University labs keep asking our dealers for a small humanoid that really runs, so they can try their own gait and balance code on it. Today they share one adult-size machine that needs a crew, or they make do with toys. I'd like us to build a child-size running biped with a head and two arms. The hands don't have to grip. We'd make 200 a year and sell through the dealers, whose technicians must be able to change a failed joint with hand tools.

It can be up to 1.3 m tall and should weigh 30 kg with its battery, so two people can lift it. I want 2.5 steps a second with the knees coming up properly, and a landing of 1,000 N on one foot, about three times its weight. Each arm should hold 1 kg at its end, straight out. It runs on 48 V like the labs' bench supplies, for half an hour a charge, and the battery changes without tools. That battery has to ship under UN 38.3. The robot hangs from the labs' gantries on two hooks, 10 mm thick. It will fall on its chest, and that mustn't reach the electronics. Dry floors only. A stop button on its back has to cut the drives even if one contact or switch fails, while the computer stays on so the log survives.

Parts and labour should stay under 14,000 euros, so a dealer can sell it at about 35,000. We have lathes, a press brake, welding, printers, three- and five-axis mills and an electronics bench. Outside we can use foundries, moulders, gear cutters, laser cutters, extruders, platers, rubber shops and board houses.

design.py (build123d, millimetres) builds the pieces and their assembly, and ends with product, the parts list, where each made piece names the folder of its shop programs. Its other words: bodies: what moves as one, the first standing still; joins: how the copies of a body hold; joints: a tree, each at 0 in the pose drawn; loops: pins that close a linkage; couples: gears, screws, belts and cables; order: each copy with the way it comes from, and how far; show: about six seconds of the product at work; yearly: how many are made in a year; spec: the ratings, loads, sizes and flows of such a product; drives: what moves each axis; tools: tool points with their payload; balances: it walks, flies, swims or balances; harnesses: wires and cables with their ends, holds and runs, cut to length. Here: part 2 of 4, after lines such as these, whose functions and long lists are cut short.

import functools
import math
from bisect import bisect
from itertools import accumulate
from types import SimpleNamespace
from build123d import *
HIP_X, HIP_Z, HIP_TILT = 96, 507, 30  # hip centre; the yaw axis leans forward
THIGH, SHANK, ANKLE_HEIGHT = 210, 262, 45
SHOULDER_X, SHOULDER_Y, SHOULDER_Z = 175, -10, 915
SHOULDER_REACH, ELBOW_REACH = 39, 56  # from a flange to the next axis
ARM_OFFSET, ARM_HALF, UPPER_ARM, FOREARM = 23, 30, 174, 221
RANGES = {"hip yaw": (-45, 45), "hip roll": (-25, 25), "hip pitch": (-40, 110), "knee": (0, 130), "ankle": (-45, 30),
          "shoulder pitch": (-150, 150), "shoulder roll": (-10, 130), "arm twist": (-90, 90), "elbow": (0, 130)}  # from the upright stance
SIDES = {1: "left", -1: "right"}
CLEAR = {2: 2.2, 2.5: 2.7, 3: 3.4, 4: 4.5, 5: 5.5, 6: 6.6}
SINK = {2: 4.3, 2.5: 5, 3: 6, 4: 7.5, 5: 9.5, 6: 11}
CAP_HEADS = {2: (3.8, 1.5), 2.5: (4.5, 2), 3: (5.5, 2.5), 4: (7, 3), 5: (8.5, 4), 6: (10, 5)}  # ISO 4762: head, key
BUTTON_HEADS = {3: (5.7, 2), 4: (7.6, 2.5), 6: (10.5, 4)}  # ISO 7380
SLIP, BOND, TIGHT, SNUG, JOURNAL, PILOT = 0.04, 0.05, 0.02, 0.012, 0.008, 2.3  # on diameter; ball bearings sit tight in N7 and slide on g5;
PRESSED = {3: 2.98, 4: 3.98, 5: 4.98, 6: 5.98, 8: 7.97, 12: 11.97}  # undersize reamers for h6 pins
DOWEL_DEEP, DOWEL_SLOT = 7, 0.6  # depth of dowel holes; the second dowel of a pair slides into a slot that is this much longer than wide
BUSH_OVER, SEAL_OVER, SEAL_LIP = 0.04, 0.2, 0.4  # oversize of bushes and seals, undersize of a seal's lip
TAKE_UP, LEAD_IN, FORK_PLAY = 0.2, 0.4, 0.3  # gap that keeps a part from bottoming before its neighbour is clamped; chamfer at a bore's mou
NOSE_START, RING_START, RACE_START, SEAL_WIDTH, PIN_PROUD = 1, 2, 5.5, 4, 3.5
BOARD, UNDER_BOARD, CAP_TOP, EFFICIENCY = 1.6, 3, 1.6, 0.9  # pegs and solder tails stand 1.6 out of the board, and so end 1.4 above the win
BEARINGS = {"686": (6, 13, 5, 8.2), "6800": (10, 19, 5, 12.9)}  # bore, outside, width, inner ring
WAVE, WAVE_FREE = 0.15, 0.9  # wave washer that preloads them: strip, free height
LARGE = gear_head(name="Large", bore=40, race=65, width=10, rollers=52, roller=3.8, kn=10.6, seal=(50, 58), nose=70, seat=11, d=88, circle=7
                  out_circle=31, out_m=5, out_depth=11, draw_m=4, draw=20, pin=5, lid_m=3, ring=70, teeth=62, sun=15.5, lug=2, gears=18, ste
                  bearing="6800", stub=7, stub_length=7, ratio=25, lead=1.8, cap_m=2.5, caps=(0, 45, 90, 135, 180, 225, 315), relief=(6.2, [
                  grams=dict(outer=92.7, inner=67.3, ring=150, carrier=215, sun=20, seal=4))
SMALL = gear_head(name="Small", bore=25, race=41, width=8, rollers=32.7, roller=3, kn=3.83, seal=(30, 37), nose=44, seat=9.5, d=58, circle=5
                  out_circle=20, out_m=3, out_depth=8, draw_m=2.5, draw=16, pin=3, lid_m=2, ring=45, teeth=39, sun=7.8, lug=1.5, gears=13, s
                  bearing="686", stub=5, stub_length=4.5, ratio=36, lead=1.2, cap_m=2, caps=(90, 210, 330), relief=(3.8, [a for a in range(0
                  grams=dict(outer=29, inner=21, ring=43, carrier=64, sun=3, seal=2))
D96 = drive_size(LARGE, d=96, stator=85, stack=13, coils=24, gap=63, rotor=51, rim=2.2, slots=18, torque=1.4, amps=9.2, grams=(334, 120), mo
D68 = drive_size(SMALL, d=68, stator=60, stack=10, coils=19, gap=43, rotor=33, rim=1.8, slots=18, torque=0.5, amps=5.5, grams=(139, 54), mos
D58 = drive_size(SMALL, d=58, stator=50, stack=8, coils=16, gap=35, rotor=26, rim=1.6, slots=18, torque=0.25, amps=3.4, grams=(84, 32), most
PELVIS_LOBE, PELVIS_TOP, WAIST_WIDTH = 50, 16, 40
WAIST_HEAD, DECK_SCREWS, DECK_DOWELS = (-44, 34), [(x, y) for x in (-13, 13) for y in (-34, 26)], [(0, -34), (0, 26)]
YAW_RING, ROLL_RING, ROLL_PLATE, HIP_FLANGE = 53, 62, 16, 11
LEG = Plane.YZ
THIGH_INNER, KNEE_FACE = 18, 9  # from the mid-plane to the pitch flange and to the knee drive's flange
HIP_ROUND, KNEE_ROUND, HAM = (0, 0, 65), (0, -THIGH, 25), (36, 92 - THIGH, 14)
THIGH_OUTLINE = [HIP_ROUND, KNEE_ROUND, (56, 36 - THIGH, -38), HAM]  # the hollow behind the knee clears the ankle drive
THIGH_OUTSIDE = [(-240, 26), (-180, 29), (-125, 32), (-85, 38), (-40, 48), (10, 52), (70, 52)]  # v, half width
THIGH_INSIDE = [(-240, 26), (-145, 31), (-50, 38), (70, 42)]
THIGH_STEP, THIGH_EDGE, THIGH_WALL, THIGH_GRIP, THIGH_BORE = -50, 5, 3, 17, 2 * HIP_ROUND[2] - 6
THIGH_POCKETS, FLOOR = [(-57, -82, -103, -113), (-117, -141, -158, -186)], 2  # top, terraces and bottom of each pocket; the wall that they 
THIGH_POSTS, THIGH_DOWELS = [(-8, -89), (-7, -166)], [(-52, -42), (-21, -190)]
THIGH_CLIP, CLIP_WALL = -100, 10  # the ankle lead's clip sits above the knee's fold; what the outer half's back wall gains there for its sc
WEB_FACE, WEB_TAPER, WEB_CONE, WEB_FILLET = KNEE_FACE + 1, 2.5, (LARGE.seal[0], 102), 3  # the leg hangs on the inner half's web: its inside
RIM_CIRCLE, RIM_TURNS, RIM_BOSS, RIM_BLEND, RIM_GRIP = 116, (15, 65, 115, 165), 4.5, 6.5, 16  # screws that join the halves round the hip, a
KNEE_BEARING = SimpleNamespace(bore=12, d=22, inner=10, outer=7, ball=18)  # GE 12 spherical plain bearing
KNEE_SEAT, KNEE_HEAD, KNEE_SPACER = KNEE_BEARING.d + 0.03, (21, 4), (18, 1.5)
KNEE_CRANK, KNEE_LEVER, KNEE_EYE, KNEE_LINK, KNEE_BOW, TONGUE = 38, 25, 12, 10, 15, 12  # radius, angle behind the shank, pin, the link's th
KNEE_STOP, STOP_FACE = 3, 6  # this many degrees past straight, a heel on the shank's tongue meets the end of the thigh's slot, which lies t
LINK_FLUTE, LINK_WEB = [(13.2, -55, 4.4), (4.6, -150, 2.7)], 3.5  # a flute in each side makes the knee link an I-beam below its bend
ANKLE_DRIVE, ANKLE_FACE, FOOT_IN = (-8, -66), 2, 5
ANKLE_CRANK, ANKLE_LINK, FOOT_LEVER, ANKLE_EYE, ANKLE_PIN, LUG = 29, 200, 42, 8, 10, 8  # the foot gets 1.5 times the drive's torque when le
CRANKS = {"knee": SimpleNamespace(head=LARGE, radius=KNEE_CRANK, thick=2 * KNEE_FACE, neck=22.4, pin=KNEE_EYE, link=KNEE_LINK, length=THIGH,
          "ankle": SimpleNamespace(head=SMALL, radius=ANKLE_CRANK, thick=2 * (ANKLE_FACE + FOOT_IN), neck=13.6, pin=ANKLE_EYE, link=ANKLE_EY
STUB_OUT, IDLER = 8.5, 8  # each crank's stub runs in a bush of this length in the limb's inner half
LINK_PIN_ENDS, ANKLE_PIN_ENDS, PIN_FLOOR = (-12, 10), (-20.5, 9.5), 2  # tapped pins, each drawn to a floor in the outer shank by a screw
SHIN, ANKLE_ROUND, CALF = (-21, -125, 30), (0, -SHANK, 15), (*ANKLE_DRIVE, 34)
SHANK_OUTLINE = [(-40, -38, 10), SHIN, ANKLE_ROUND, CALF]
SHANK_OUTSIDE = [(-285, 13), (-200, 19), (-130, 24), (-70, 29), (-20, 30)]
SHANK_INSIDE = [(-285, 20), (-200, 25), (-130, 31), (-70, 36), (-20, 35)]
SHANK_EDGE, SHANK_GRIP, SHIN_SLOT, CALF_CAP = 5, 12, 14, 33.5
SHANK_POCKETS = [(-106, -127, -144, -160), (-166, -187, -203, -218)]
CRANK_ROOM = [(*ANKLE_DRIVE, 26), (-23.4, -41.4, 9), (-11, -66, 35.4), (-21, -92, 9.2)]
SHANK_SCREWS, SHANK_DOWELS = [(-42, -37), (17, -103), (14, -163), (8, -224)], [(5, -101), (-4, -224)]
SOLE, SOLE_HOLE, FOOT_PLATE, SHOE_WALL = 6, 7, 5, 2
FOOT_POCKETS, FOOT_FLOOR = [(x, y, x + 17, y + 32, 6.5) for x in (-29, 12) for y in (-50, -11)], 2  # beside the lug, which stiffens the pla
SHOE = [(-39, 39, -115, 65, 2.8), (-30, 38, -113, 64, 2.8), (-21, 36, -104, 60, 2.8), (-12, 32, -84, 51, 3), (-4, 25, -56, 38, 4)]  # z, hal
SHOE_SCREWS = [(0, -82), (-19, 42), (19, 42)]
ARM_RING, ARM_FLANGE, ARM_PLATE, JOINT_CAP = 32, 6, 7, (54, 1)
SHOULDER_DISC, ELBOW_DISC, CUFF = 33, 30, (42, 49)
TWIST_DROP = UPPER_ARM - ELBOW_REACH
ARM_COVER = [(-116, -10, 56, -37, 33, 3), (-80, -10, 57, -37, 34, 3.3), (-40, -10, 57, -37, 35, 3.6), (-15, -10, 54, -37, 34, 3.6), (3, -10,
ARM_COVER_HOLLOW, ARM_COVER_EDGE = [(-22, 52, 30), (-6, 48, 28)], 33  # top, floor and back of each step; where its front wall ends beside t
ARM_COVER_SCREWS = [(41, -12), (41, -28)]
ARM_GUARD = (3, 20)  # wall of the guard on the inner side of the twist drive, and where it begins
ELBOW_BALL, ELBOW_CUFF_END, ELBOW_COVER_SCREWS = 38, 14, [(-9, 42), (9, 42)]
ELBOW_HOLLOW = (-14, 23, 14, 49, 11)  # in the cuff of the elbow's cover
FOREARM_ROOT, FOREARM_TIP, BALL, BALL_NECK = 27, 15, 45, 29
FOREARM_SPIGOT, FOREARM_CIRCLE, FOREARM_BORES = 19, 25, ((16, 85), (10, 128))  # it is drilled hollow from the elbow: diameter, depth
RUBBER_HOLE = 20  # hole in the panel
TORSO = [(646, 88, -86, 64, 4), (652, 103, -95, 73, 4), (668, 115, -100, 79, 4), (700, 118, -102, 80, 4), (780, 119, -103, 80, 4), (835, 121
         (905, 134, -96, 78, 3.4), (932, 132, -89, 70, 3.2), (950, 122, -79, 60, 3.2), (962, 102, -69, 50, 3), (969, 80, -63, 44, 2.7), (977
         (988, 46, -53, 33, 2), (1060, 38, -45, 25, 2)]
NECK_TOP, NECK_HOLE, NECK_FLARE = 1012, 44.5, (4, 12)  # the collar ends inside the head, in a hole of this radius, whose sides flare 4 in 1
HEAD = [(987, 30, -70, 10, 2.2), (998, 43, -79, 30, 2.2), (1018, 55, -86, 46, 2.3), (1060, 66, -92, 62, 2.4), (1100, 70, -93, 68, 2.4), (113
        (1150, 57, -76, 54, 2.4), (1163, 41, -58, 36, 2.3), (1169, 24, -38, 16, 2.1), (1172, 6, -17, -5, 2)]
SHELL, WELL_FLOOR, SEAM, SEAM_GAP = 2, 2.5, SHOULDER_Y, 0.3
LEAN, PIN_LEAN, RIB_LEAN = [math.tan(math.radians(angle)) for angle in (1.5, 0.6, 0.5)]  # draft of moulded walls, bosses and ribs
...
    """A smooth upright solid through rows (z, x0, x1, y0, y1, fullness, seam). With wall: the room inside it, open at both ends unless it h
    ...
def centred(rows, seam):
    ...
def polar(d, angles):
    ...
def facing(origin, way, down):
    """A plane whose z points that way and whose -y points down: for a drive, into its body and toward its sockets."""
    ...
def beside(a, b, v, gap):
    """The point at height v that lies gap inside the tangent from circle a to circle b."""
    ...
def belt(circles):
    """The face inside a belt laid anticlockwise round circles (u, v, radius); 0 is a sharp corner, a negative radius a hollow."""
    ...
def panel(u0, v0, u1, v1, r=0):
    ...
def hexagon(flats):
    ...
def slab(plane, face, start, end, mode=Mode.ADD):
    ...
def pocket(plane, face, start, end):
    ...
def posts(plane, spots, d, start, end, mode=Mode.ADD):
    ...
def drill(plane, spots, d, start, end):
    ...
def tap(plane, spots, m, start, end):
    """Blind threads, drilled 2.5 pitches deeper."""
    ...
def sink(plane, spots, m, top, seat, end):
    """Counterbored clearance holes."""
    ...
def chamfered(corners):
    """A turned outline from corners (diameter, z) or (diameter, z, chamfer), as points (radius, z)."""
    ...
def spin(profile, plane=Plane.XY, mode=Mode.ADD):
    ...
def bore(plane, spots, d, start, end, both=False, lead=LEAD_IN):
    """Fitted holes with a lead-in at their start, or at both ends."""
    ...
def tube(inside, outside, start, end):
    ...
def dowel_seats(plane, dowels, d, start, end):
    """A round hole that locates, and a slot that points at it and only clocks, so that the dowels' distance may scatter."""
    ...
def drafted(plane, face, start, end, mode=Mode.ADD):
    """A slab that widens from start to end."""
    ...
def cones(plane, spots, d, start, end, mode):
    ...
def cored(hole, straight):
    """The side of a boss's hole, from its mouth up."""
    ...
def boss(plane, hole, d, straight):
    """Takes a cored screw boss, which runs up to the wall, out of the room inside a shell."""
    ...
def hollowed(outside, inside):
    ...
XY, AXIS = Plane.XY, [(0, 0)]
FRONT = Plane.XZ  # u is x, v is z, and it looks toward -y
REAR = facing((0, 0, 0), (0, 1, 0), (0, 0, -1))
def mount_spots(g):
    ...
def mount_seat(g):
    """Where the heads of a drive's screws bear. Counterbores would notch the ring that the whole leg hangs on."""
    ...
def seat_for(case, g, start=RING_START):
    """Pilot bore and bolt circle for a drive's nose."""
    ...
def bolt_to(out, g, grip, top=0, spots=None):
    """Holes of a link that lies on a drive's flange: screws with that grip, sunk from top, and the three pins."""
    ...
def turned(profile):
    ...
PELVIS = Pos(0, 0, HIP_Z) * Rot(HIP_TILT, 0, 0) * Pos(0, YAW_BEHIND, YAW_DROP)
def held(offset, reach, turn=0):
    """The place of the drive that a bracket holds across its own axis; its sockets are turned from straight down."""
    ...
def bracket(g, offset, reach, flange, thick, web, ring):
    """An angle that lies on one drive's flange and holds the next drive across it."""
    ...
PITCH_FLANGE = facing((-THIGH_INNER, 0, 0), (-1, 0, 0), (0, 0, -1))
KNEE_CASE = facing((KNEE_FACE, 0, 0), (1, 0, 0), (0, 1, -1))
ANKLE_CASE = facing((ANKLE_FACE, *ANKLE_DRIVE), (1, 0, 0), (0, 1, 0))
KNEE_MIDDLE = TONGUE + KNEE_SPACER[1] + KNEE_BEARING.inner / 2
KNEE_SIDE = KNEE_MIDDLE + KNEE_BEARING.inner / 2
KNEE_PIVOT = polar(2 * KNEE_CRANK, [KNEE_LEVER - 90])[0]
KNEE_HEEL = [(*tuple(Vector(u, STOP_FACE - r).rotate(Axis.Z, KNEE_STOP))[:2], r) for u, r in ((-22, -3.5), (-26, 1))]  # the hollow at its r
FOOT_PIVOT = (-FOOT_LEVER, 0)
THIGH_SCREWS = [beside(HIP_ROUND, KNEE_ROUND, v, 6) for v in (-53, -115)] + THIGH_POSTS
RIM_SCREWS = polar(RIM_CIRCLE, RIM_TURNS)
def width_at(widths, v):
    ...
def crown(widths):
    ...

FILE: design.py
def limb_half(outline, widths, way, edge):
    """Half a limb: its side outline, crowned across to the widths, with a rounded edge."""
    (low, narrow), (top, wide) = widths[0], widths[-1]
    with BuildPart() as half:
        with BuildSketch(FRONT.offset(-80)):
            with BuildLine():
                add(crown(widths))
                Polyline((wide, top), (0, top), (0, low), (narrow, low))
            make_face()
        extrude(amount=160)
        slab(LEG, belt(outline), -80, 80, Mode.INTERSECT)
        fillet([e for e in half.edges() if min(v.X for v in e.vertices()) > 1], edge)
    return half.part if way > 0 else half.part.mirror(Plane.YZ)


def floor_at(widths, v):
    """How deep a pocket may go that reaches down to v."""
    return math.floor(2 * (width_at(widths, v) - FLOOR)) / 2


def crank_room(depth, radius=0):
    """The round room in which the knee crank swings, with the bosses of the rim's screws blended into its wall."""
    with BuildPart(mode=Mode.PRIVATE) as room:
        with BuildSketch(LEG) as outline:
            Circle(THIGH_BORE / 2)
            with Locations(*RIM_SCREWS):
                Circle(RIM_BOSS, mode=Mode.SUBTRACT)
            fillet([v for v in outline.vertices() if min(math.dist((v.X, v.Y), at) for at in RIM_SCREWS) < RIM_BOSS + 0.1], RIM_BLEND)
        extrude(amount=depth)
        if radius:
            fillet(room.edges().group_by(Axis.X)[0], radius)
    return room.part


def thigh_room(widths, way):
    """What both thigh halves have inside: room for link and knee, pockets between ribs, and a bearing seat."""
    front = lambda v, r: (*beside(HIP_ROUND, KNEE_ROUND, v, r + THIGH_WALL), r)
    back = lambda v, r, more=0: (*beside(HAM, HIP_ROUND, v, r + THIGH_WALL + more), r)
    hollow, ham = (*THIGH_OUTLINE[2][:2], THIGH_OUTLINE[2][2] - THIGH_WALL), (33, THIGH_POCKETS[1][0] - 9, 9)
    upper = lambda top, low: [front(top - 8, 8), front(low + 16, 16), back(low + 6, 6, CLIP_WALL if way > 0 and low < THIGH_CLIP else 0), back(top - 6, 6), (0, 0, -ROLL_RING - 4)]
    lower = lambda top, low: [front(top - 12, 12), front(low + 6, 6), *([(2, low + 12, 12), hollow] if low < hollow[1] else [(*beside(hollow, ham, low + 6, 6), 6)]), ham]
    screw_posts = [Face(Wire.make_circle(5, Plane((*post, 0)))) for post in THIGH_POSTS]
    for outline, (top, *terraces) in zip((upper, lower), THIGH_POCKETS):
        for low in terraces:
            pocket(LEG, belt(outline(top, low)) - screw_posts, 0, way * floor_at(widths, low))
    pocket(LEG, panel(6, -260, 90, 0, 6), 0, way * (KNEE_LINK / 2 + 1))
    pocket(LEG, belt([(-40, STOP_FACE - THIGH, 0), (-40, -260, 0), (70, -260, 0), (70, 62 - THIGH, 0), (8, 56 - THIGH, 6), (-2, 34 - THIGH, -4), (-6, 24 - THIGH, 6), (-10, 13 - THIGH, 10), (-22, STOP_FACE - THIGH, 0)]), 0, way * (TONGUE + 1))
    pocket(LEG, belt([(u, v - THIGH, 7) for u, v in polar(2 * KNEE_CRANK, (30, KNEE_LEVER + RANGES["knee"][1] - 90))]), 0, way * (TONGUE + 4.5))  # for the link pin's screw
    shoulder, mouth = KNEE_MIDDLE - KNEE_BEARING.outer / 2, KNEE_MIDDLE + KNEE_BEARING.outer / 2
    spin(chamfered([(0, 0), (KNEE_SPACER[0] + 0.8, 0), (KNEE_SPACER[0] + 0.8, shoulder), (KNEE_SEAT, shoulder), (KNEE_SEAT, mouth + 0.5, 0.5), (KNEE_SEAT + 2, mouth + 0.5), (KNEE_SEAT + 2, 40), (0, 40)]),
         facing((0, 0, -THIGH), (way, 0, 0), (0, 0, -1)), Mode.SUBTRACT)


@functools.cache
def make_outer_thigh():
    with BuildPart() as half:
        add(limb_half(THIGH_OUTLINE, THIGH_OUTSIDE, 1, THIGH_EDGE))
        add(crank_room(KNEE_FACE + RING_START), mode=Mode.SUBTRACT)
        thigh_room(THIGH_OUTSIDE, 1)
        drill(KNEE_CASE, AXIS, THIGH_BORE, LARGE.seat, 60)  # sleeve round the knee drive
        spin(tube(LARGE.d + 1, THIGH_BORE, RIM_GRIP - KNEE_FACE, LARGE.seat), KNEE_CASE, Mode.SUBTRACT)
        seat_for(KNEE_CASE, LARGE)
        sink(LEG, THIGH_SCREWS, 4, 60, THIGH_GRIP, 0)
        drill(LEG, RIM_SCREWS, CLEAR[4], 0, RIM_GRIP)
        dowel_seats(LEG, THIGH_DOWELS, 4, 0, DOWEL_DEEP)
        clip_holes("Outer thigh")
    return half.part


@functools.cache
def make_inner_thigh():
    with BuildPart() as half:
        add(limb_half(THIGH_OUTLINE, THIGH_INSIDE, -1, THIGH_EDGE))
        pocket(LEG, panel(-80, THIGH_STEP, 80, 80), -60, WEB_TAPER - THIGH_INNER)  # step for the roll link
        drill(LEG, AXIS, 2 * ROLL_RING + 4, -60, WEB_TAPER - THIGH_INNER)
        spin(chamfered([(0, 0), (WEB_CONE[0], 0), (WEB_CONE[1], -WEB_TAPER), (0, -WEB_TAPER)]), PITCH_FLANGE)  # the web runs into the hub without a corner
        add(crank_room(-WEB_FACE, WEB_FILLET), mode=Mode.SUBTRACT)
        thigh_room(THIGH_INSIDE, -1)
        bolt_to(PITCH_FLANGE, LARGE, 3, 9)
        bore(LEG, AXIS, KNEE_EYE + 2, -WEB_FACE, -THIGH_INNER)  # for the bush that carries the knee crank's stub
        tap(LEG, THIGH_SCREWS + RIM_SCREWS, 4, 0, -10.5)
        drill(LEG, THIGH_DOWELS, PRESSED[4], 0, -DOWEL_DEEP)
    return half.part


def shank_half(widths, way):
    """Half a shank with its knee tongue, and the rooms for knee link, ankle crank, ankle link and foot."""
    add(limb_half(SHANK_OUTLINE, widths, way, SHANK_EDGE))
    slab(LEG, belt([(0, 0, 20), *KNEE_HEEL, (-27, -21, -7), (-38, -37, 8), (17, -60, 8), (*KNEE_PIVOT, KNEE_EYE)]), 0, way * TONGUE)
    bore(LEG, AXIS, KNEE_BEARING.bore, way * TONGUE, 0)
    pocket(LEG, belt([(*KNEE_PIVOT, KNEE_EYE + 0.5), (70, -88, 9), (70, 40, 0), (10, 40, 0), (0, 0, -10)]), 0, way * (KNEE_LINK / 2 + 0.5))
    pocket(LEG, belt([(-38.3, -70, 9), (-40, 15 - SHANK, 8), (-24, 15 - SHANK, 8), (-23, -70, 8)]), 0, way * SHIN_SLOT / 2 - FOOT_IN)
    pocket(LEG, panel(-70, 15 - SHANK, -30, SHIN[1] - 2), 0, way * SHIN_SLOT / 2 - FOOT_IN)  # the slot is open from the shin's crest down
    pocket(LEG, belt(CRANK_ROOM), 0, way * (CRANKS["ankle"].thick / 2 + 1) - FOOT_IN)
    pocket(LEG, panel(-60, -SHANK - 30, 60, 28 - SHANK), 0, way * (LUG + 1.2) - FOOT_IN)
    front = lambda v, r: (max(beside(SHIN, ANKLE_ROUND, v, r + 3)[0], SHIN[0] - SHIN[2] + r + 4), v, r)
    back = lambda v, r: (*beside(ANKLE_ROUND, CALF, v, r + 3), r)
    for top, *terraces in SHANK_POCKETS:
        for low in terraces:
            pocket(LEG, belt([front(top - 10, 10), front(low + 10, 10), back(low + 10, 10), back(top - 10, 10)]), 0, way * floor_at(widths, low))


@functools.cache
def make_outer_shank():
    with BuildPart() as half:
        shank_half(SHANK_OUTSIDE, 1)
        drill(ANKLE_CASE, AXIS, SMALL.d + 3, -ANKLE_FACE, RING_START)
        drill(ANKLE_CASE, AXIS, SMALL.d + 1, SMALL.seat, 60)
        drill(ANKLE_CASE, AXIS, D68.d + 2, SMALL.shoulder - 6, 60)
        seat_for(ANKLE_CASE, SMALL)
        tap(LEG, SHANK_SCREWS, 4, 0, 10)
        drill(LEG, SHANK_DOWELS, PRESSED[4], 0, DOWEL_DEEP)
        for spot, d, (_, floor) in ((KNEE_PIVOT, KNEE_EYE, LINK_PIN_ENDS), (ANKLE_ROUND[:2], ANKLE_PIN, ANKLE_PIN_ENDS)):
            drill(LEG, [spot], d, 0, floor)
            drill(LEG, [spot], CLEAR[6], floor, floor + PIN_FLOOR)
        drill(LEG, [ANKLE_ROUND[:2]], SINK[6], ANKLE_PIN_ENDS[1] + PIN_FLOOR, 40)
    return half.part


@functools.cache
def make_inner_shank():
    with BuildPart() as half:
        shank_half(SHANK_INSIDE, -1)
        sink(LEG, SHANK_SCREWS, 4, -60, -SHANK_GRIP, 0)
        dowel_seats(LEG, SHANK_DOWELS, 4, 0, -DOWEL_DEEP)
        drill(LEG, [KNEE_PIVOT], KNEE_EYE + 4, -TONGUE, -60)  # way in for the link's pin
        bore(LEG, [KNEE_PIVOT], KNEE_EYE, -TONGUE, 0)
        bore(LEG, [ANKLE_ROUND[:2]], ANKLE_PIN, ANKLE_PIN_ENDS[0] - 1.3, 0, lead=1)
        rib = Pos(ANKLE_DRIVE) * belt([(0, -45, 1), (0, 0, 9), (0, 45, 1), (0, 0, 9)])  # carries the bush for the ankle crank's stub; a round cap hides its bore
        for room in (belt(CRANK_ROOM) - rib).faces():
            pocket(LEG, Face(room.outer_wire().offset_2d(-4).offset_2d(4)), 0, FLOOR - CALF_CAP)
        drill(LEG, [ANKLE_DRIVE], JOINT_CAP[0] + 0.4, -CALF_CAP, -60)
        bore(LEG, [ANKLE_DRIVE], ANKLE_EYE + 2, ANKLE_FACE - CRANKS["ankle"].thick - 1, -CALF_CAP)
    return half.part


def other_hand(part):
    with BuildPart() as piece:
        add(part.mirror(Plane.YZ))
    return piece.part


def crank_hub(g):
    return (g.out_circle + SINK[g.out_m]) / 2 + 2


def crank_cheek(c):
    return (c.thick - c.link) / 2 - FORK_PLAY


def make_crank(c):
    """A forked crank, with a stub pressed into its hub; the arm points along -y."""
    g, cheek = c.head, crank_cheek(c)
    with BuildPart() as crank:
        slab(XY, belt([(0, 0, crank_hub(g)), (0, -c.radius, c.pin)]), -c.thick, 0)
        spin(tube(2 * c.neck, 4 * c.radius, cheek - c.thick, -cheek), mode=Mode.SUBTRACT)
        bore(XY, [(0, -c.radius)], PRESSED[c.pin], 0, -c.thick)
        bore(XY, AXIS, PRESSED[c.pin], -c.thick, c.stub - STUB_OUT - c.thick)
        bolt_to(XY, g, c.thick - g.out_m - 0.2, c.thick)
    return crank.part


def make_knee_link():
    eye, bend, half = KNEE_EYE - 0.5, -KNEE_CRANK * math.cos(math.radians(KNEE_LEVER)), KNEE_LINK / 2
    with BuildPart() as link:  # bowed round the crank's hub
        slab(LEG, belt([(0, 0, eye), (KNEE_BOW - 32, bend, -24), (-23, 26 - THIGH, -20), (0, -THIGH, eye), (26, 26 - THIGH, -20), (KNEE_BOW - 17, bend, 25)]), -half, half)
        for way in (1, -1):
            pocket(LEG, belt(LINK_FLUTE), way * LINK_WEB / 2, way * half)
        bore(LEG, [(0, 0), (0, -THIGH)], KNEE_EYE + 2, half, -half, both=True)
    return link.part


def make_ankle_link():
    eye, low, half = ANKLE_EYE, -ANKLE_LINK, ANKLE_EYE / 2
    with BuildPart() as link:  # hollowed to clear the crank's hub
        slab(LEG, belt([(0, 0, eye), (-0.5, -24, eye), (-25, low + 17, -20), (0, low, eye), (25, low + 17, -20), (17.4, -23.5, -15)]), -half, half)
        bore(LEG, [(0, 0), (0, low)], ANKLE_EYE + 2, half, -half, both=True)
    return link.part


KNEE_PIN = chamfered([(0, -KNEE_SIDE + 0.5), (KNEE_BEARING.bore - SNUG, -KNEE_SIDE + 0.5, 1), (KNEE_BEARING.bore - SNUG, KNEE_SIDE), (KNEE_HEAD[0], KNEE_SIDE),
                      (KNEE_HEAD[0], KNEE_SIDE + KNEE_HEAD[1], 0.8), (0, KNEE_SIDE + KNEE_HEAD[1])])
KNEE_CAP = chamfered([(CLEAR[6], 0), (KNEE_HEAD[0], 0), (KNEE_HEAD[0], 5, 0.8), (SINK[6], 5), (SINK[6], 2.5), (CLEAR[6], 2.5)])


def make_knee_pin():
    with BuildPart() as pin:
        spin(KNEE_PIN)
        tap(XY, AXIS, 6, -KNEE_SIDE, 12 - KNEE_SIDE)
    return pin.part


def make_knee_cap():
    return turned(KNEE_CAP)


def footprint(inset, row=0):
    _, half, toe, heel, n = SHOE[row]
    return Face(UPRIGHT * section(0, inset - half, half - inset, toe + inset, heel - inset, n, -10, 0, 0))


def make_sole():
    with BuildPart() as sole:
        slab(XY, footprint(0), 0, SOLE)
        drill(XY, SHOE_SCREWS, SOLE_HOLE, 0, SOLE)  # the shoe's screws come out through these
    return sole.part


def make_foot():
    under = SOLE - ANKLE_HEIGHT
    top = under + FOOT_PLATE
    with BuildPart() as foot:
        slab(XY, footprint(SHOE_WALL + 1), under, top)
        slab(LEG, belt([(-72, under, 0), (44, under, 0), (44, top, 0), (36, top + 10, -10), (0, 0, 12), (*FOOT_PIVOT, ANKLE_EYE), (-66, top + 10, -10), (-72, top, 0)]), -LUG, LUG)
        pocket(LEG, belt([(-39, -24, 7.5), (10, -24, 7.5)]), -LUG, LUG)
        for outline in FOOT_POCKETS:
            pocket(XY, panel(*outline), under + FOOT_FLOOR, top)
        slot = ANKLE_EYE / 2 + FORK_PLAY
        pocket(XY, belt([(0, -80, slot), (0, -22, slot)]), -9.5, 20)
        bore(LEG, AXIS, ANKLE_PIN + 2, LUG, -LUG, both=True)
        bore(LEG, [FOOT_PIVOT], ANKLE_EYE, LUG, -LUG, both=True)
        sink(XY, SHOE_SCREWS, 3, under, under + 3, top)
    return foot.part


def shoe_forms():
    rows, top = centred(SHOE, -10), SOLE + FOOT_PLATE - ANKLE_HEIGHT
    with BuildPart() as outside:
        add(skin(rows))
        drill(LEG, AXIS, ANKLE_PIN + 3, -40, 40)  # ways in for the pin and for the link's screw
        drill(LEG, [FOOT_PIVOT], 2 * ANKLE_EYE, -40, 40)
    with BuildPart() as inside:
        add(skin(rows, SHOE_WALL, lid=True))
        for x, y in SHOE_SCREWS:
            boss(Plane((x, y, top)), PILOT, 6, 9)
        drafted(XY, footprint(SHOE_WALL / 2, -1), 0, -8)
    return outside.part, inside.part


def make_shoe():
    return hollowed(*shoe_forms())


# ---- Arms
ROLL_FLANGE = facing((0, -ARM_HALF, 0), (0, 1, 0), (0, 0, -1))
TWIST_CASE = facing((ARM_OFFSET, 0, -TWIST_DROP), (0, 0, 1), (0, 1, 0))
ELBOW_CASE = held(-ARM_HALF, ELBOW_REACH)
ARM_GRIP = ARM_PLATE - JOINT_CAP[1] - 3.2


def make_shoulder_bracket():
    with BuildPart() as piece:
        bracket(SMALL, -ARM_HALF, SHOULDER_REACH, 17, ARM_FLANGE, 18, ARM_RING)
    return piece.part


def make_elbow_bracket():
    with BuildPart() as piece:
        bracket(SMALL, -ARM_HALF, ELBOW_REACH, 14, ARM_FLANGE, 15, ARM_RING)
        drill(ELBOW_CASE, ELBOW_COVER_SCREWS, CLEAR[3], RING_START, SMALL.seat)
    return piece.part


def capped_disc(out):
    drill(out, AXIS, JOINT_CAP[0] + 0.4, -ARM_PLATE, JOINT_CAP[1] - ARM_PLATE)
    drill(out, AXIS, SMALL.out_circle + 7, -ARM_PLATE, -ARM_GRIP)
    bolt_to(out, SMALL, ARM_GRIP)


@functools.cache
def make_upper_arm():
    low, high, inner, outer = RING_START - TWIST_DROP, SMALL.seat - TWIST_DROP, 24, 50
    with BuildPart() as arm:
        slab(FRONT, belt([(0, 0, SHOULDER_DISC), (10, -48, -14), (inner, low, 0), (outer, low, 0), (19, -13, 30)]), ARM_HALF, ARM_HALF + ARM_PLATE)
        fillet([e for e in arm.edges().group_by(Axis.Y)[0] if e.center().Z > low + 1], 3)
        slab(XY, belt([(ARM_OFFSET, 0, ARM_HALF), (inner - 8, -ARM_HALF, 0), (outer, -ARM_HALF, 0)]), low, high)
        drill(TWIST_CASE, AXIS, SMALL.nose, RING_START, SMALL.seat)
        sink(TWIST_CASE, mount_spots(SMALL), SMALL.m, RING_START, mount_seat(SMALL), SMALL.seat)
        capped_disc(ROLL_FLANGE)
        sink(FRONT, ARM_COVER_SCREWS, 3, ARM_HALF + ARM_PLATE, ARM_HALF + 3, ARM_HALF)
    return arm.part


@functools.cache
def make_arm_cover():
    with BuildPart() as cover:
        add(skin([(*row, 0) for row in ARM_COVER]))
        slab(FRONT, panel(ARM_OFFSET + 5, SMALL.seat - TWIST_DROP + 0.3, 70, 30), -50, ARM_HALF, Mode.INTERSECT)
        drill(FRONT, AXIS, 2 * ARM_RING + 3, -50, 50)
        pocket(FRONT, panel(0, 2, 60, 30), ARM_HALF - SMALL.seat - 1, ARM_HALF)  # clears the bracket when the arm is raised
        drill(TWIST_CASE, AXIS, D58.d + 2, 0, D58.length + 5)
        pocket(TWIST_CASE, panel(-16, -50, 16, 0), D58.end - 1, D58.length + 14)  # for the plugs, and a finger on their latches
        pocket(TWIST_CASE, panel(-27.5, -50, 27.5, -9), D58.length - 0.5, D58.length + 5)  # for the leads' anchor
        for top, floor, back in ARM_COVER_HOLLOW:
            pocket(XY, belt([(0, 11 - ARM_HALF, 0), (floor - 2, 13 - ARM_HALF, 2), (floor - 14, back - 14, 14), (0, back, 0)]), D58.length - TWIST_DROP, top)
        pocket(XY, panel(0, -ARM_HALF, ARM_COVER_EDGE, 0), -TWIST_DROP, D58.length + 5 - TWIST_DROP)  # blunts the edge between the drive and the upper arm
        drill(FRONT, ARM_COVER_SCREWS, PILOT, ARM_HALF, ARM_HALF - 9)
    return cover.part


def make_arm_guard():
    """Drawn about the twist drive's axis. It leaves a black strip of the drive in view."""
    wall, edge = ARM_GUARD
    with BuildPart() as guard:
        spin(chamfered([(D58.d + 0.1, SMALL.seat + 0.3), (D58.d + 2 * wall, SMALL.seat + 0.3, 1), (D58.d + 2 * wall, D58.length, 2), (D58.d + 0.1, D58.length)]))
        pocket(XY, panel(-50, -edge, 50, 50), 0, D58.length)
    return guard.part

@functools.cache
def make_elbow_cover():
    """Drawn about the elbow drive's axis, with a notch for the plugs at the back."""
    neck = [Plane((0, v, ARM_HALF), x_dir=(1, 0, 0), z_dir=(0, 1, 0)) for v in (22, 40, ELBOW_REACH - 1)]
    top = D58.length + 6
    with BuildPart() as cover:
        with BuildSketch(Plane.XZ):
            with BuildLine():
                Spline((ARM_RING + 1, SMALL.seat), (ELBOW_BALL, ARM_HALF + 2), (35, top - 10), (29, top))
                Polyline((29, top), (0, top), (0, SMALL.seat), (ARM_RING + 1, SMALL.seat))
            make_face()
        revolve(axis=Axis.Z)
        for plane, (across, along) in zip(neck, ((25, 27), (18.5, 25), (18, 24))):
            with BuildSketch(plane):
                RectangleRounded(2 * across, 2 * along, 14)
        loft()
        pocket(XY, panel(-50, -50, 50, 70), -5, SMALL.seat)
        drill(XY, AXIS, D58.d + 1, 0, D58.length + 2.5)
        spin(chamfered([(0, SMALL.seat + 3), (2 * ARM_RING - 2, SMALL.seat + 3), (2 * ELBOW_BALL - 6, ARM_HALF - 2), (2 * ELBOW_BALL - 6, ARM_HALF + 14), (D58.d + 1, D58.length - 2), (0, D58.length - 2)]), mode=Mode.SUBTRACT)  # hollow
        pocket(FRONT, panel(*ELBOW_HOLLOW), 0, ARM_FLANGE + 6.5 - ELBOW_REACH)
        drill(XY, AXIS, 40, 0, 70)
        pocket(FRONT, belt([(-15.3, 0, 0), (15.3, 0, 0), (0, ARM_HALF, 15.3)]), -ELBOW_REACH, ARM_FLANGE + 3.5 - ELBOW_REACH)
        pocket(FRONT, panel(-25, 0, 25, ELBOW_CUFF_END), -ELBOW_REACH, ARM_FLANGE + 3.5 - ELBOW_REACH)  # blunts the cuff's ends
        drill(XY, ELBOW_COVER_SCREWS, PILOT, SMALL.seat, SMALL.seat + 10)
        pocket(Plane(Rot(0, 0, ELBOW_PLUGS)), panel(-17, -50, 17, 0), D58.end, 70)
        pocket(Plane(Rot(0, 0, ELBOW_PLUGS)), panel(-27.5, -50, 27.5, -9), D58.length - 0.5, 70)  # for the lead's anchor
    return cover.part


def make_joint_cap():
    return turned(tube(0, JOINT_CAP[0], 0, JOINT_CAP[1]))


FOREARM_SCREWS = polar(FOREARM_CIRCLE, range(45, 360, 90))


def make_forearm_yoke():
    """Drawn like the brackets: the elbow's axis is y, and the forearm hangs along -z."""
    top, low = -CUFF[0], -CUFF[1]
    with BuildPart() as yoke:
        slab(FRONT, belt([(0, 0, ELBOW_DISC), (-29, top, -10), (-19, low, 0), (19, low, 0), (29, top, -10)]), ARM_HALF, ARM_HALF + ARM_PLATE)
        fillet(yoke.edges().group_by(Axis.Y)[0], 2)
        slab(XY, belt([(0, 2, 19), (-19, -ARM_HALF, 0), (19, -ARM_HALF, 0)]), low, top)
        capped_disc(ROLL_FLANGE)
        drill(XY, FOREARM_SCREWS, CLEAR[3], low, top)
        drill(XY, AXIS, FOREARM_SPIGOT, low, low + 2.5)
    return yoke.part


WRIST = FOREARM - BALL_NECK
FOREARM_PROFILE = chamfered([(0, 2 - CUFF[1]), (0, -FOREARM - 6), (10, -FOREARM - 6, 1), (10, -WRIST), (FOREARM_TIP, -WRIST), (FOREARM_ROOT, -72), (29, -62), (33, -55), (38, -51),
                             (38, -CUFF[1]), (FOREARM_SPIGOT - SLIP, -CUFF[1]), (FOREARM_SPIGOT - SLIP, 2 - CUFF[1], 0.4)])


def make_forearm():
    with BuildPart() as forearm:
        spin(FOREARM_PROFILE)
        tap(XY, FOREARM_SCREWS, 3, -CUFF[1], -8.5 - CUFF[1])
        for d, deep in FOREARM_BORES:
            spin(chamfered([(0, 0), (d, 0), (d, -deep), (0, -deep - 0.3 * d)]), XY.offset(2 - CUFF[1]), Mode.SUBTRACT)
    return forearm.part


def make_ball():
    with BuildPart() as ball:
        Sphere(BALL / 2)
        with Locations((0, 0, 15)):
            Cone(16, FOREARM_TIP / 2 + 1.5, BALL_NECK - 15, align=UP)
        drill(XY, AXIS, 10.1, -6.5, BALL_NECK)
    return ball.part


# ---- Torso frame
SHOULDER_CASE = facing((SHOULDER_X - SHOULDER_REACH, SHOULDER_Y, SHOULDER_Z), (-1, 0, 0), (0, 0, -1))
SOCKET_END = SHOULDER_X - SHOULDER_REACH - FRAME_OUT
SOCKET_TURNS = (30, 150, 210, 330)
SOCKET_SPOTS = polar(SOCKET_CIRCLE, SOCKET_TURNS)
UNDER_TOP = Pos(0, SEAM, -TOP_BELLY) * Rot(180, 0, 0)
NECK_SEAT = 5.2 - TOP_BELLY
SOCKET_PROFILE = chamfered([(SMALL.nose, RING_START), (SOCKET, RING_START, 2), (SOCKET, SOCKET_END, 0.4), (SMALL.d + 1, SOCKET_END, 0.4), (SMALL.d + 1, SMALL.seat), (SMALL.nose, SMALL.seat, 0.4)])


def make_shoulder_socket():
    with BuildPart() as socket:
        spin(SOCKET_PROFILE)
        sink(XY, mount_spots(SMALL), SMALL.m, RING_START, mount_seat(SMALL), SMALL.seat)
        tap(XY, SOCKET_SPOTS, 3, SOCKET_END, SOCKET_END - 8)
        drill(XY, polar(SOCKET_CIRCLE, [a for a in range(6, 360, 12) if a not in SOCKET_TURNS]), 4.2, SOCKET_END, SMALL.seat + 5)  # lightening holes
    return socket.part


def make_side_plate():
    """Drawn about its own mid-plane."""
    half, ear = (FRAME_OUT - FRAME_IN) / 2, (79, SHOULDER_Z)
    with BuildPart() as plate:
        slab(LEG, belt([(FRAME_FRONT, DECK_Z, 0), (FRAME_BACK, DECK_Z, 0), (FRAME_BACK + 10, ear[1] - 25, -10), (*ear, 15), (46, ear[1] + 25, -10), (16, TOP_Z, 0), (-36, TOP_Z, 0), (FRAME_FRONT, 930, 0)]), -half, half)
        drill(LEG, [ear], 17, -half, half)
        pocket(LEG, belt([(36, ear[1], 7), (55, ear[1], 7)]), -half, half)
        drill(LEG, [(SHOULDER_Y, SHOULDER_Z)], SMALL.d + 1, -half, half)
        drill(LEG, [(SHOULDER_Y + u, SHOULDER_Z + v) for u, v in SOCKET_SPOTS], CLEAR[3], -half, half)
        for low, high in ((734, 802), (808, 878)):
            pocket(LEG, panel(FRAME_FRONT + 13.5, low, FRAME_BACK - 13.5, high, 8), -half, half)
        drill(LEG, [(y, (DECK_Z + DECK_TOP) / 2) for y in SIDE_SCREWS], CLEAR[4], -half, half)
        dowel_seats(LEG, [(y, (DECK_Z + DECK_TOP) / 2) for y in SIDE_DOWELS], 4, -half, half)
        tap(FRONT, [(0, z) for z in TRAY_SCREWS], 4, -FRAME_FRONT, -FRAME_FRONT - 9.5)
        tap(FRONT, [(0, z) for z in BACK_SCREWS], 4, -FRAME_BACK, 9.5 - FRAME_BACK)
        tap(XY, [(0, y) for y in TOP_SCREWS], 4, TOP_Z, TOP_Z - 7.5)
        clip_holes("Side plate")
    return plate.part


def make_deck():
    rear, middle, (x, y) = PACK_BACK - 3, (DECK_Z + DECK_TOP) / 2, PACK_SOCKET
    with BuildPart() as deck:
        slab(XY, belt([(-FRAME_IN, FRAME_FRONT, 0), (FRAME_IN, FRAME_FRONT, 0), (FRAME_IN, FRAME_BACK, 0), (68, rear, 0), (-68, rear, 0), (-FRAME_IN, FRAME_BACK, 0)]), DECK_Z, DECK_TOP)
        pocket(XY, panel(-x - 13, y - 10, x + 13, 90, 7), DECK_Z, DECK_TOP)  # for the pack's plug and the fingers that pull it
        for way in (1, -1):  # the windows narrow toward the waist, where the deck bends most
            pocket(XY, belt([(way * 52, -3, 10), (way * 72, -30, 8), (way * 72, 24, 8)][::way]), DECK_Z, DECK_TOP)
        sink(XY, DECK_SCREWS, 6, DECK_TOP, DECK_TOP - 4, DECK_Z)
        dowel_seats(XY, DECK_DOWELS, 6, DECK_Z, DECK_TOP)
        drill(XY, CAGE_SCREWS, 4, DECK_Z, DECK_TOP)
        drill(XY, [(IMU_AT[0] + u, IMU_AT[1] + v) for u, v in IMU_SCREWS], 3, DECK_Z, DECK_TOP)
        for way in (1, -1):
            tap(LEG, [(y, middle) for y in SIDE_SCREWS], 4, way * FRAME_IN, way * (FRAME_IN - 10.5))  # the middle one is drilled through into the window
            drill(LEG, [(y, middle) for y in SIDE_DOWELS], PRESSED[4], way * FRAME_IN, way * (FRAME_IN - 6))
        tap(FRONT, [(x, middle) for x in PACK_SCREWS], 4, -rear, 9 - rear)
    return deck.part


def make_top_plate():
    """A bridge that drops between the side plates and carries the head. It is the brake resistor's heat sink."""
    with BuildPart() as plate:
        slab(XY, panel(-FRAME_OUT - 2, -36, FRAME_OUT + 2, 16, 3), 0, TOP_PLATE)
        slab(XY, panel(0.2 - FRAME_IN, -36, FRAME_IN - 0.2, 16), -TOP_BELLY, 0)
        for outline in TOP_POCKETS:
            pocket(XY, panel(*outline), -TOP_BELLY, 0)
        drill(XY, [(x, y) for x in (-FRAME_MID, FRAME_MID) for y in TOP_SCREWS], CLEAR[4], 0, TOP_PLATE)
        sink(XY, NECK_SCREWS, 5, -TOP_BELLY, NECK_SEAT, TOP_PLATE)
        drill(Plane(UNDER_TOP), RESISTOR_SCREWS, 4, 0, -TOP_BELLY - TOP_PLATE)
        drill(Plane(UNDER_TOP), [THERMOSTAT_AT], 3, 0, -TOP_BELLY - TOP_PLATE)
        drill(XY, COLLAR_SCREWS, CLEAR[3], -TOP_BELLY, TOP_PLATE)
    return plate.part


def make_neck_post():
    (wide, thick, top), foot = NECK_POST, TOP_Z + TOP_PLATE
    half = [(NECK_FOOT / 2, foot, 0), (NECK_FOOT / 2, foot + 12, 0), (thick / 2 + 30, HEAD_SCREWS[0] - 12, -30), (thick / 2 - 3, top - 3, 3)]
    with BuildPart() as post:
        slab(LEG, belt([(SEAM + way * u, v, r) for way in (1, -1) for u, v, r in half[::way]]), -wide / 2, wide / 2)
        pocket(LEG, belt([(SEAM, foot + 12, 7), (SEAM + 5, foot + 28, 7), (SEAM, foot + 53, 7), (SEAM - 5, foot + 28, 7)]), -wide / 2, wide / 2)
        drill(FRONT, [(0, z) for z in HEAD_SCREWS], CLEAR[4], -40, 40)
        tap(XY, NECK_SCREWS, 5, foot, foot + 13.5)
    return post.part


def make_head_rib():
    """Backs temples and crown against a knock: one for the face, one for the skull."""
    low, high = HEAD_SCREWS
    half = [(19, high - 21, -10), (HEAD_RIB_REACH - 5, high, 5), (20, high + 20, -10)]
    with BuildPart() as rib:
        slab(XY, belt([(0, low, 8), *half, (0, HEAD_RIB_TOP - 5, 5), *[(-u, v, r) for u, v, r in half[::-1]]]), 0, HEAD_RIB)
        drill(XY, [(0, z) for z in HEAD_SCREWS], CLEAR[4], 0, HEAD_RIB)
    return rib.part


def make_tray():
    with BuildPart() as tray:
        slab(XY, belt([(4 - FRAME_OUT, 744, 4), (FRAME_OUT - 4, 744, 4), (FRAME_OUT - 4, 904, 4), (52, 916, -8), (34, 944, 5), (-34, 944, 5), (-52, 916, -8), (4 - FRAME_OUT, 904, 4)]), 0, TRAY)
        pocket(XY, panel(-74, 832, 74, 894, 8), 0, TRAY)  # cable window
        pocket(XY, panel(-60, POWER_Z - 33, 60, POWER_Z + 27, 8), 0, TRAY)  # air behind the power board
        drill(XY, [(x, z) for x in (-FRAME_MID, FRAME_MID) for z in TRAY_SCREWS] + CHEST_BOSSES, CLEAR[4], 0, TRAY)
        drill(XY, [(x, POWER_Z + z) for x, z in POWER_SCREWS] + [(x, CAMERA_Z + z) for x, z in CAMERA_SCREWS], CLEAR[3], 0, TRAY)
    return tray.part


def make_guard_bow():
    """Stands on the tray over the side plates' front edges; y points ahead."""
    inner, top, foot = BOW_SPAN / 2, BOW_CLEAR + BOW_DEEP, FRAME_OUT
    half = [(inner - 7, BOW_CLEAR - 7, -7), (inner, 0, 0), (foot, 0, 0), (foot, BOW_FOOT, 0), (FRAME_IN + 0.5, BOW_FOOT + 4.5, -4.5), (FRAME_IN - 14, top - 14, 10), (BUFFER[0] / 2, top - 20, 20)]
    long, wide, web = BOW_FLUTE
    with BuildPart() as bow:
        slab(XY, belt(half + [(-u, v, r) for u, v, r in half[::-1]]), -BOW_THICK / 2, BOW_THICK / 2)
        for way in (1, -1):
            pocket(XY, belt([(end * (long - wide) / 2, top - BOW_DEEP / 2, wide / 2) for end in (-1, 1)]), way * web / 2, way * BOW_THICK / 2)
        drill(FRONT, [(-FRAME_MID, 0), (FRAME_MID, 0)], CLEAR[4], -BOW_FOOT, 0)
    return bow.part


def make_buffer():
    long, wide, thick = BUFFER
    with BuildPart() as buffer:
        slab(XY, panel(-long / 2, -wide / 2, long / 2, wide / 2, 3), 0, thick)
    return buffer.part


def make_battery_cage():
    wall, foot, top, edge = PACK[0] / 2 + 0.5 + CAGE / 2, DECK_TOP + CAGE / 2, CAGE_TOP - CAGE / 2, FRAME_IN - 0.5
    rim, corner = CAGE_WINDOW
    with BuildPart() as cage:
        with BuildLine(FRONT.offset(-CAGE_Y[1])):
            FilletPolyline((-edge, foot), (-wall, foot), (-wall, top), (wall, top), (wall, foot), (edge, foot), radius=1.5 * CAGE)
        with BuildSketch(Plane((-edge, sum(CAGE_Y) / 2, foot), x_dir=(0, 1, 0), z_dir=(1, 0, 0))):
            Rectangle(CAGE_Y[1] - CAGE_Y[0], CAGE)
        sweep()
        pocket(LEG, panel(CAGE_Y[0] + rim, DECK_TOP + rim, CAGE_Y[1] - rim, CAGE_TOP - rim, corner), -edge, edge)
        drill(XY, CAGE_SCREWS, CLEAR[4], DECK_TOP, DECK_TOP + CAGE)
        drill(XY, [(x, COMPUTER_Y + y) for x, y in COMPUTER_SCREWS], CLEAR[3], CAGE_TOP - CAGE, CAGE_TOP)
    return cage.part


def make_pack_pad():
    with BuildPart() as pad:
        slab(XY, panel(-PACK_PAD[0] / 2, -PACK_PAD[1] / 2, PACK_PAD[0] / 2, PACK_PAD[1] / 2, 5), 0, PACK_PAD[2])
    return pad.part


def make_power_board():
    with BuildPart() as board:
        slab(XY, panel(-POWER_BOARD[0] / 2, -POWER_BOARD[1] / 2, POWER_BOARD[0] / 2, POWER_BOARD[1] / 2), 0, BOARD)
        drill(XY, POWER_SCREWS, 3.2, 0, BOARD)
        drill(XY, [(x + peg, POWER_BOARD[1] / 2 - PEG_BEHIND) for x, ways in POWER_SOCKETS.values() for peg in PEGS[ways]], 3, 0, BOARD)
    return board.part


# ---- Shells: each is an outside, which the mould's cavity forms, less an inside, which its core forms
def neck(gap):
    """All that lies above the neckline, which rises to the front and to the back for draft."""
    line, (near, dip) = belt([(u, v - (0 if r else 1.2 * gap), r and r + gap) for u, v, r in NECKLINE]).outer_wire(), NECK_DIP
    return Solid.make_loft([FRONT.offset(ahead - SEAM) * (Pos(0, abs(ahead) * LEAN if ahead else -dip) * line) for ahead in (-120, -near, 0, near, 120)], ruled=True)


def torso_openings():
    add(neck(SEAM_GAP))
    hole = (SHOULDER_Y, SHOULDER_Z, (SOCKET + 1) / 2)
    top, bottom = [(SHOULDER_Y, SHOULDER_Z + way * hole[2] / math.cos(math.radians(SHUT_OFF)), 0) for way in (1, -1)]
    slab(LEG, belt([hole, top, hole, bottom]), -150, 150)


def open_floor(row):
    """Opens a front shell at its lowest row, and leaves a blunt edge there."""
    z, x0, x1, front, back, n, seam = row
    slab(XY, Face(UPRIGHT * section(0, x0 + LAND, x1 - LAND, front + LAND, back, n, seam + 0.5, LEAN, -1)), z - 30, z + 2 * SHELL)


def roots(part):
    """The edges at which ribs, bosses, wells and recesses meet a shell's wall."""
    return [edge for wire in part.faces().filter_by(GeomType.BSPLINE).sort_by(SortBy.AREA)[-1].inner_wires() for edge in wire.edges()]


def insert_seats(spots, root):
    return [facing((u, -root, v), (0, -1, 0), (0, 0, -1)) for u, v in spots]


def ribbed_boss(x, z):
    """A boss of the chest with its ribs. They tie it to the front and side walls, and end at the bows, which so hold the chest when it slides on the ground."""
    ends = [bow + way * (BOW_THICK / 2 + 0.6) for bow in BOW_Z for way in (-1, 1)] + [CHEST_RIB_TOP]
    low, high = ends[bisect(ends, z) - 1:][:2]
    hole, d, straight = INSERT_BOSS
    with BuildPart(mode=Mode.PRIVATE) as ribbed:
        for rise in (0, BOSS_REACH):
            more = 2 * rise * RIB_LEAN
            with BuildSketch(Plane(FRONT.location * Pos(x, z, TRAY - FRAME_FRONT + rise))) as outline:
                Circle((d + more) / 2)
                with Locations((0, (low + high) / 2 - z)):
                    SlotOverall(high - low + more, CHEST_RIB + more, rotation=90)
                with Locations((x / 4, 0)):
                    Rectangle(CHEST_X / 2, CHEST_RIB + more)
                fillet([v for v in outline.vertices() if math.hypot(v.X, v.Y) < d and abs(v.Y) > CHEST_RIB / 4], RIB_BLEND - more / 2)
        loft(ruled=True)
        spin(chamfered([(0, 0), *cored(hole, straight), (0, BOSS_REACH)]), *insert_seats([(x, z)], TRAY - FRAME_FRONT), Mode.SUBTRACT)
    return ribbed.part


def chest_forms():
    rows = centred(TORSO, SEAM - SEAM_GAP)
    with BuildPart() as inside:
        add(skin(rows, SHELL, -1, lean=LEAN, floor=True))
        add([ribbed_boss(x, z) for x, z in CHEST_BOSSES], mode=Mode.SUBTRACT)
        fillet(roots(inside), ROOT)
        open_floor(rows[0])
        torso_openings()
        posts(Plane(PELVIS), [(-HIP_X, 0), (HIP_X, 0)], D96.d + 4, -20, D96.length + 4)
        slab(Plane(PELVIS), panel(-160, -56, 160, 200), -150, PELVIS_TOP + 8)
    return skin(rows, side=-1, lean=LEAN), inside.part


def make_chest():
    return hollowed(*chest_forms())


def back_forms():
    rows, (wide, high) = centred(TORSO, SEAM + SEAM_GAP), PANEL
    wells = [(x, z) for x in (-FRAME_MID, FRAME_MID) for z in BACK_SCREWS]
    recess = lambda more: panel(-wide / 2 - more, PANEL_Z - high / 2 - more, wide / 2 + more, PANEL_Z + high / 2 + more, 10 + more)
    with BuildPart() as outside:
        add(skin(rows, side=1, lean=LEAN))
        drafted(REAR, recess(0), PANEL_Y, 100, Mode.SUBTRACT)
        fillet(outside.edges().filter_by_position(Axis.Y, PANEL_Y - 0.01, PANEL_Y + 0.01), CORNER)
        cones(REAR, wells, 9, FRAME_BACK + WELL_FLOOR, 100, Mode.SUBTRACT)
        fillet(outside.edges().filter_by(GeomType.CIRCLE).group_by(Axis.Y)[0], ROOT)
    with BuildPart() as inside:
        add(skin(rows, SHELL, 1, lean=LEAN))
        cones(REAR, wells, 9 + 2 * SHELL, FRAME_BACK, 100, Mode.SUBTRACT)
        drafted(REAR, recess(SHELL), PANEL_Y - SHELL, 100, Mode.SUBTRACT)
        fillet(roots(inside), CORNER)
        torso_openings()
        slab(LEG, belt(SKIRT), -150, 150)
        posts(REAR, wells, CLEAR[4], FRAME_BACK - 1, FRAME_BACK + 5)
        drafted(REAR, panel(-PACK[0] / 2 - 2, 660, PACK[0] / 2 + 2, DECK_TOP + PACK[2] + 2, 5), 85, 30)
        posts(REAR, [(-BUTTON_X, PANEL_Z), (BUTTON_X, PANEL_Z)], BUTTON_HOLE, 60, 85)
        posts(REAR, [(x, PANEL_Z + z) for x, z in FAN_SCREWS], CLEAR[4], 60, 85)
        for z in range(-18, 19, 6):  # vents
            reach = min(math.sqrt(23 ** 2 - z ** 2) - 2, 20 if abs(z) < 15 else 12)
            slab(REAR, belt([(-reach, PANEL_Z + z, 1.8), (reach, PANEL_Z + z, 1.8)]), 60, 85)
        for x in (-FRAME_MID, FRAME_MID):  # for the gantry ears
            drafted(REAR, panel(x - 5, SHOULDER_Z - 17, x + 5, SHOULDER_Z + 17, 1), 75, 40)
    return outside.part, inside.part


ARM_LEAD_WAY = Pos(ARM_LEAD_EXIT) * Rot(0, 0, 28) * Rot(0, 10, 0) * LEG.location  # square to the wall


def make_back_shell():
    with BuildPart() as back:
        add(hollowed(*back_forms()))
        for side in SIDES:
            drill(handed(ARM_LEAD_WAY, side), AXIS, RUBBER_HOLE, -8, 8)
    return back.part


def collar_forms():
    rows, foot = centred(TORSO, SEAM), TOP_Z + TOP_PLATE
    with BuildPart() as inside:
        add(skin(rows, SHELL, lean=LEAN))
        for x, y in COLLAR_SCREWS:
            boss(Plane((x, y, foot)), PILOT, 6, 11)
    return skin(rows, lean=LEAN).split(XY.offset(NECK_TOP), Keep.BOTTOM), inside.part


def make_collar():
    shell, (wide, high) = hollowed(*collar_forms()), CAMERA_SLOT
    with BuildPart() as collar:
        add(shell)
        add(neck(0), mode=Mode.INTERSECT)
        pocket(FRONT, panel(-wide / 2, CAMERA_Z - high / 2, wide / 2, CAMERA_Z + high / 2, 6), 60, 150)  # the lenses see 31 degrees up and down
    return collar.part


def head_forms(side):
    rows, root, spots = centred(HEAD, SEAM + side * SEAM_GAP / 2), SEAM + HEAD_SEAT, [(0, z) for z in HEAD_SCREWS]
    with BuildPart() as outside:
        add(skin(rows, side=side, lean=LEAN))
        if side > 0:
            cones(REAR, spots, 9, root + WELL_FLOOR, 100, Mode.SUBTRACT)
            fillet(outside.edges().filter_by(GeomType.CIRCLE), ROOT)
            slab(XY, panel(-GATE_TAB[0] / 2, NAPE - 1, GATE_TAB[0] / 2, NAPE + LAND), GATE_TAB[1], GATE_TAB[1] + 2 * SHELL)
    with BuildPart() as inside:
        add(skin(rows, SHELL, side, lid=True, lean=LEAN, floor=side < 0))
        if side > 0:
            cones(REAR, spots, 9 + 2 * SHELL, root, 100, Mode.SUBTRACT)
            fillet(roots(inside), CORNER)
            posts(REAR, spots, CLEAR[4], root - 1, root + 5)
        else:
            for seat in insert_seats(spots, FACE_BOSS):
                boss(seat, *INSERT_BOSS)
            fillet(roots(inside), ROOT)
            open_floor(rows[0])
        for wider, down in ((0, 0), NECK_FLARE, (NECK_FLARE[0], 55)):
            with BuildSketch(Plane((0, SEAM, NECK_TOP + 1 - down))):
                Ellipse(NECK_HOLE + wider, NECK_HOLE)
        loft(ruled=True)
    return outside.part, inside.part


def make_face_shell():
    return hollowed(*head_forms(-1))


def make_skull():
    return hollowed(*head_forms(1))


# ---- Bought parts
def make_screw(standard, m, length):
    with BuildPart() as screw:
        if standard == "TAPPING":
            spin(chamfered([(0, -length), (0.6, -length), (m, 2.3 - length), (m, 0), (5.5, 0), (5.5, 2.4, 1), (0, 2.4)]))
            high, key = 2.4, 2
        else:
            head, key = (CAP_HEADS if standard == "ISO4762" else BUTTON_HEADS)[m]
            high = m if standard == "ISO4762" else 0.55 * m
            crown = [(head, high, m / 10)] if standard == "ISO4762" else [(head, 0.15 * high), (0.8 * head, 0.65 * high), (1.25 * key, high)]
            spin(chamfered([(0, -length), (m, -length, m / 10), (m, 0), (head, 0), *crown, (0, high)]))
        with BuildSketch(XY.offset(high)):
            RegularPolygon(key / 2, 6, major_radius=False)
        extrude(amount=-0.55 * high, mode=Mode.SUBTRACT)
    return screw.part


def make_pin(d, length):
    return turned(chamfered([(0, 0), (d, 0, d / 10), (d, length, d / 10), (0, length)]))


def make_tapped_pin(d, length):
    return turned(chamfered([(0, 0), (d - SNUG, 0, 0.5), (d - SNUG, length, 0.5), (6, length), (6, length - 10), (5, length - 10), (5, length - 13), (0, length - 13)]))


def make_ball_ring(name, outer):
    """The balls are one ridge on the inner ring, which runs in the outer ring's groove."""
    bore, outside, width, inner = BEARINGS[name]
    track = lambda d: [(d, width), (d, width / 2 + 1), (1.14 * d, width / 2), (d, width / 2 - 1), (d, 0)]
    return turned(chamfered([(outside, 0, 0.3), (outside, width, 0.3), *track(inner + SLIP)] if outer else [(bore, 0), (bore, width), *track(inner)]))


def make_plain_ring(outer):
    b = KNEE_BEARING
    with BuildPart() as ring:
        half = (b.outer if outer else b.inner) / 2
        spin(chamfered([(b.bore, -half), (b.d, -half, 0.3), (b.d, half, 0.3), (b.bore, half)]))
        Sphere((b.ball + SLIP * outer) / 2, mode=Mode.SUBTRACT if outer else Mode.INTERSECT)
    return ring.part


def make_bush(d, length):
    return turned(chamfered([(d + SLIP, 0), (d + 2 + BUSH_OVER, 0, 0.3), (d + 2 + BUSH_OVER, length, 0.3), (d + SLIP, length)]))


def make_wave_washer(name):
    """Three waves, drawn at their free height about the middle of the gap."""
    shaft, _, _, inner = BEARINGS[name]
    with BuildPart() as washer:
        for start in (0, 120, 240):
            for turn in range(start, start + 121, 15):
                with BuildSketch(Plane(Rot(0, 0, turn) * Plane.XZ.location)), Locations(((inner + shaft + 0.2) / 4, (WAVE_FREE - WAVE) / 2 * math.sin(math.radians(3 * turn)))):
                    Rectangle((inner - shaft - 0.2) / 2, WAVE)
            loft()
    return washer.part


def make_shoulder_screw():
    """ISO 7379."""
    with BuildPart() as screw:
        spin(chamfered([(0, -2 * LUG - 11), (6, -2 * LUG - 11, 0.6), (6, -2 * LUG), (ANKLE_EYE - TIGHT, -2 * LUG, 0.3), (ANKLE_EYE - TIGHT, 0), (13, 0), (13, 5.5, 0.6), (0, 5.5)]))
        pocket(XY, hexagon(4), 2.2, 5.5)
    return screw.part


def make_brake_resistor():
    long, wide, high = RESISTOR
    with BuildPart() as resistor:
        Box(long, wide, high, align=UP)
        chamfer(resistor.edges().filter_by(Axis.X).group_by(Axis.Z)[-1], 5)
        Box(long, *RESISTOR_BASE, align=UP)
        posts(LEG, [(0, high / 2)], 3, -RESISTOR_TAGS, RESISTOR_TAGS)
        drill(XY, RESISTOR_SCREWS, 4.4, 0, RESISTOR_BASE[1])
    return resistor.part


def make_thermostat():
    """Drawn about the hole in its tab."""
    wide, long, high = THERMOSTAT
    with BuildPart() as thermostat:
        slab(XY, panel(-wide / 2, -3, wide / 2, 3.5), 0, THERMOSTAT_TAB)
        slab(XY, panel(-wide / 2, 3.5, wide / 2, 3.5 + long), 0, high)
        posts(FRONT, [(-2.5, high - 1), (2.5, high - 1)], 0.8, -long, -THERMOSTAT_PINS)
        drill(XY, AXIS, 3.6, 0, THERMOSTAT_TAB)
    return thermostat.part


def make_ankle_bush():
    return turned(chamfered([(ANKLE_PIN + SLIP, -6), (ANKLE_PIN + 2 + BUSH_OVER, -6, 0.3), (ANKLE_PIN + 2 + BUSH_OVER, 0), (18, 0), (18, 1), (ANKLE_PIN + SLIP, 1)]))


def make_sleeve(inside, outside, start, end):
    return turned(tube(inside, outside, start, end))


def make_standoff():
    with BuildPart() as standoff:
        with BuildSketch():
            RegularPolygon(2.75, 6, major_radius=False)
            Circle(1.5, mode=Mode.SUBTRACT)
        extrude(amount=STANDOFF)
    return standoff.part


def make_thumb_screw():
    return turned(chamfered([(0, -10), (4, -10, 0.4), (4, 0), (8, 0), (8, 6), (16, 6, 0.4), (16, 9.5, 0.4), (0, 9.5)]))


def clip_eye(d):
    return -d / 2 - CLIP_REACH, d / 2 + CLIP_BAND


def make_p_clip(d):
    (y, r), half = clip_eye(d), CLIP_WIDTH / 2
    with BuildPart() as clip:
        posts(LEG, [(y, r)], 2 * r, -half, half)
        slab(XY, belt([(-half, y, 0), (half, y, 0), (half - 4, 1, 4), (4 - half, 1, 4)]), 0, 2 * CLIP_BAND)
        drill(LEG, [(y, r)], d, -half, half)
        drill(XY, AXIS, 4.4, 0, r)
    return clip.part


def make_battery():
    wide, deep, high = PACK
    with BuildPart() as pack:
        slab(FRONT, panel(-wide / 2, DECK_TOP, wide / 2, DECK_TOP + high, 4), -PACK_BACK, deep - PACK_BACK)
        chamfer(pack.edges().group_by(Axis.Y)[0], 3)
        for x in PACK_SCREWS:
            slab(FRONT, panel(x - 10, DECK_Z - 3, x + 10, DECK_TOP + 6, 3), -PACK_BACK, 3 - PACK_BACK)
        drill(FRONT, [(x, (DECK_Z + DECK_TOP) / 2) for x in PACK_SCREWS], CLEAR[4], -PACK_BACK, 3 - PACK_BACK)
        pocket(FRONT, panel(-45, DECK_TOP + 62, 45, DECK_TOP + 86, 8), -PACK_BACK, 18 - PACK_BACK)  # grip
    return pack.part


def make_computer():
    with BuildPart() as computer:
        Box(*COMPUTER, align=UP)
        with Locations((0, 0, COMPUTER[2])), GridLocations(7, 1, 15, 1):
            Box(4, COMPUTER[1], 12, mode=Mode.SUBTRACT)  # fins
        drill(XY, COMPUTER_SCREWS, 3, 0, 6)
    return computer.part


def make_camera():
    wide, high, deep = CAMERA
    with BuildPart() as camera:
        slab(XY, panel(-wide / 2, -high / 2, wide / 2, high / 2, 8), 0, deep)
        drill(XY, [(x, 2) for x in (-32, -12, 12, 32)], 8, deep - 1, deep)  # lenses
        drill(XY, CAMERA_SCREWS, 3, 0, 6)
    return camera.part


def make_imu():
    with BuildPart() as imu:
        Box(*IMU, align=UP)
        slab(XY, belt([(*spot, 4) for spot in IMU_SCREWS]), 0, 2)
        drill(XY, IMU_SCREWS, 3.2, 0, 2)
    return imu.part


def make_lock_nut(m, flats, body, high):
    with BuildPart() as nut:
        slab(XY, hexagon(flats), 0, body)
        posts(XY, AXIS, flats - 0.4, 0, high)
        drill(XY, AXIS, m, 0, high)
    return nut.part
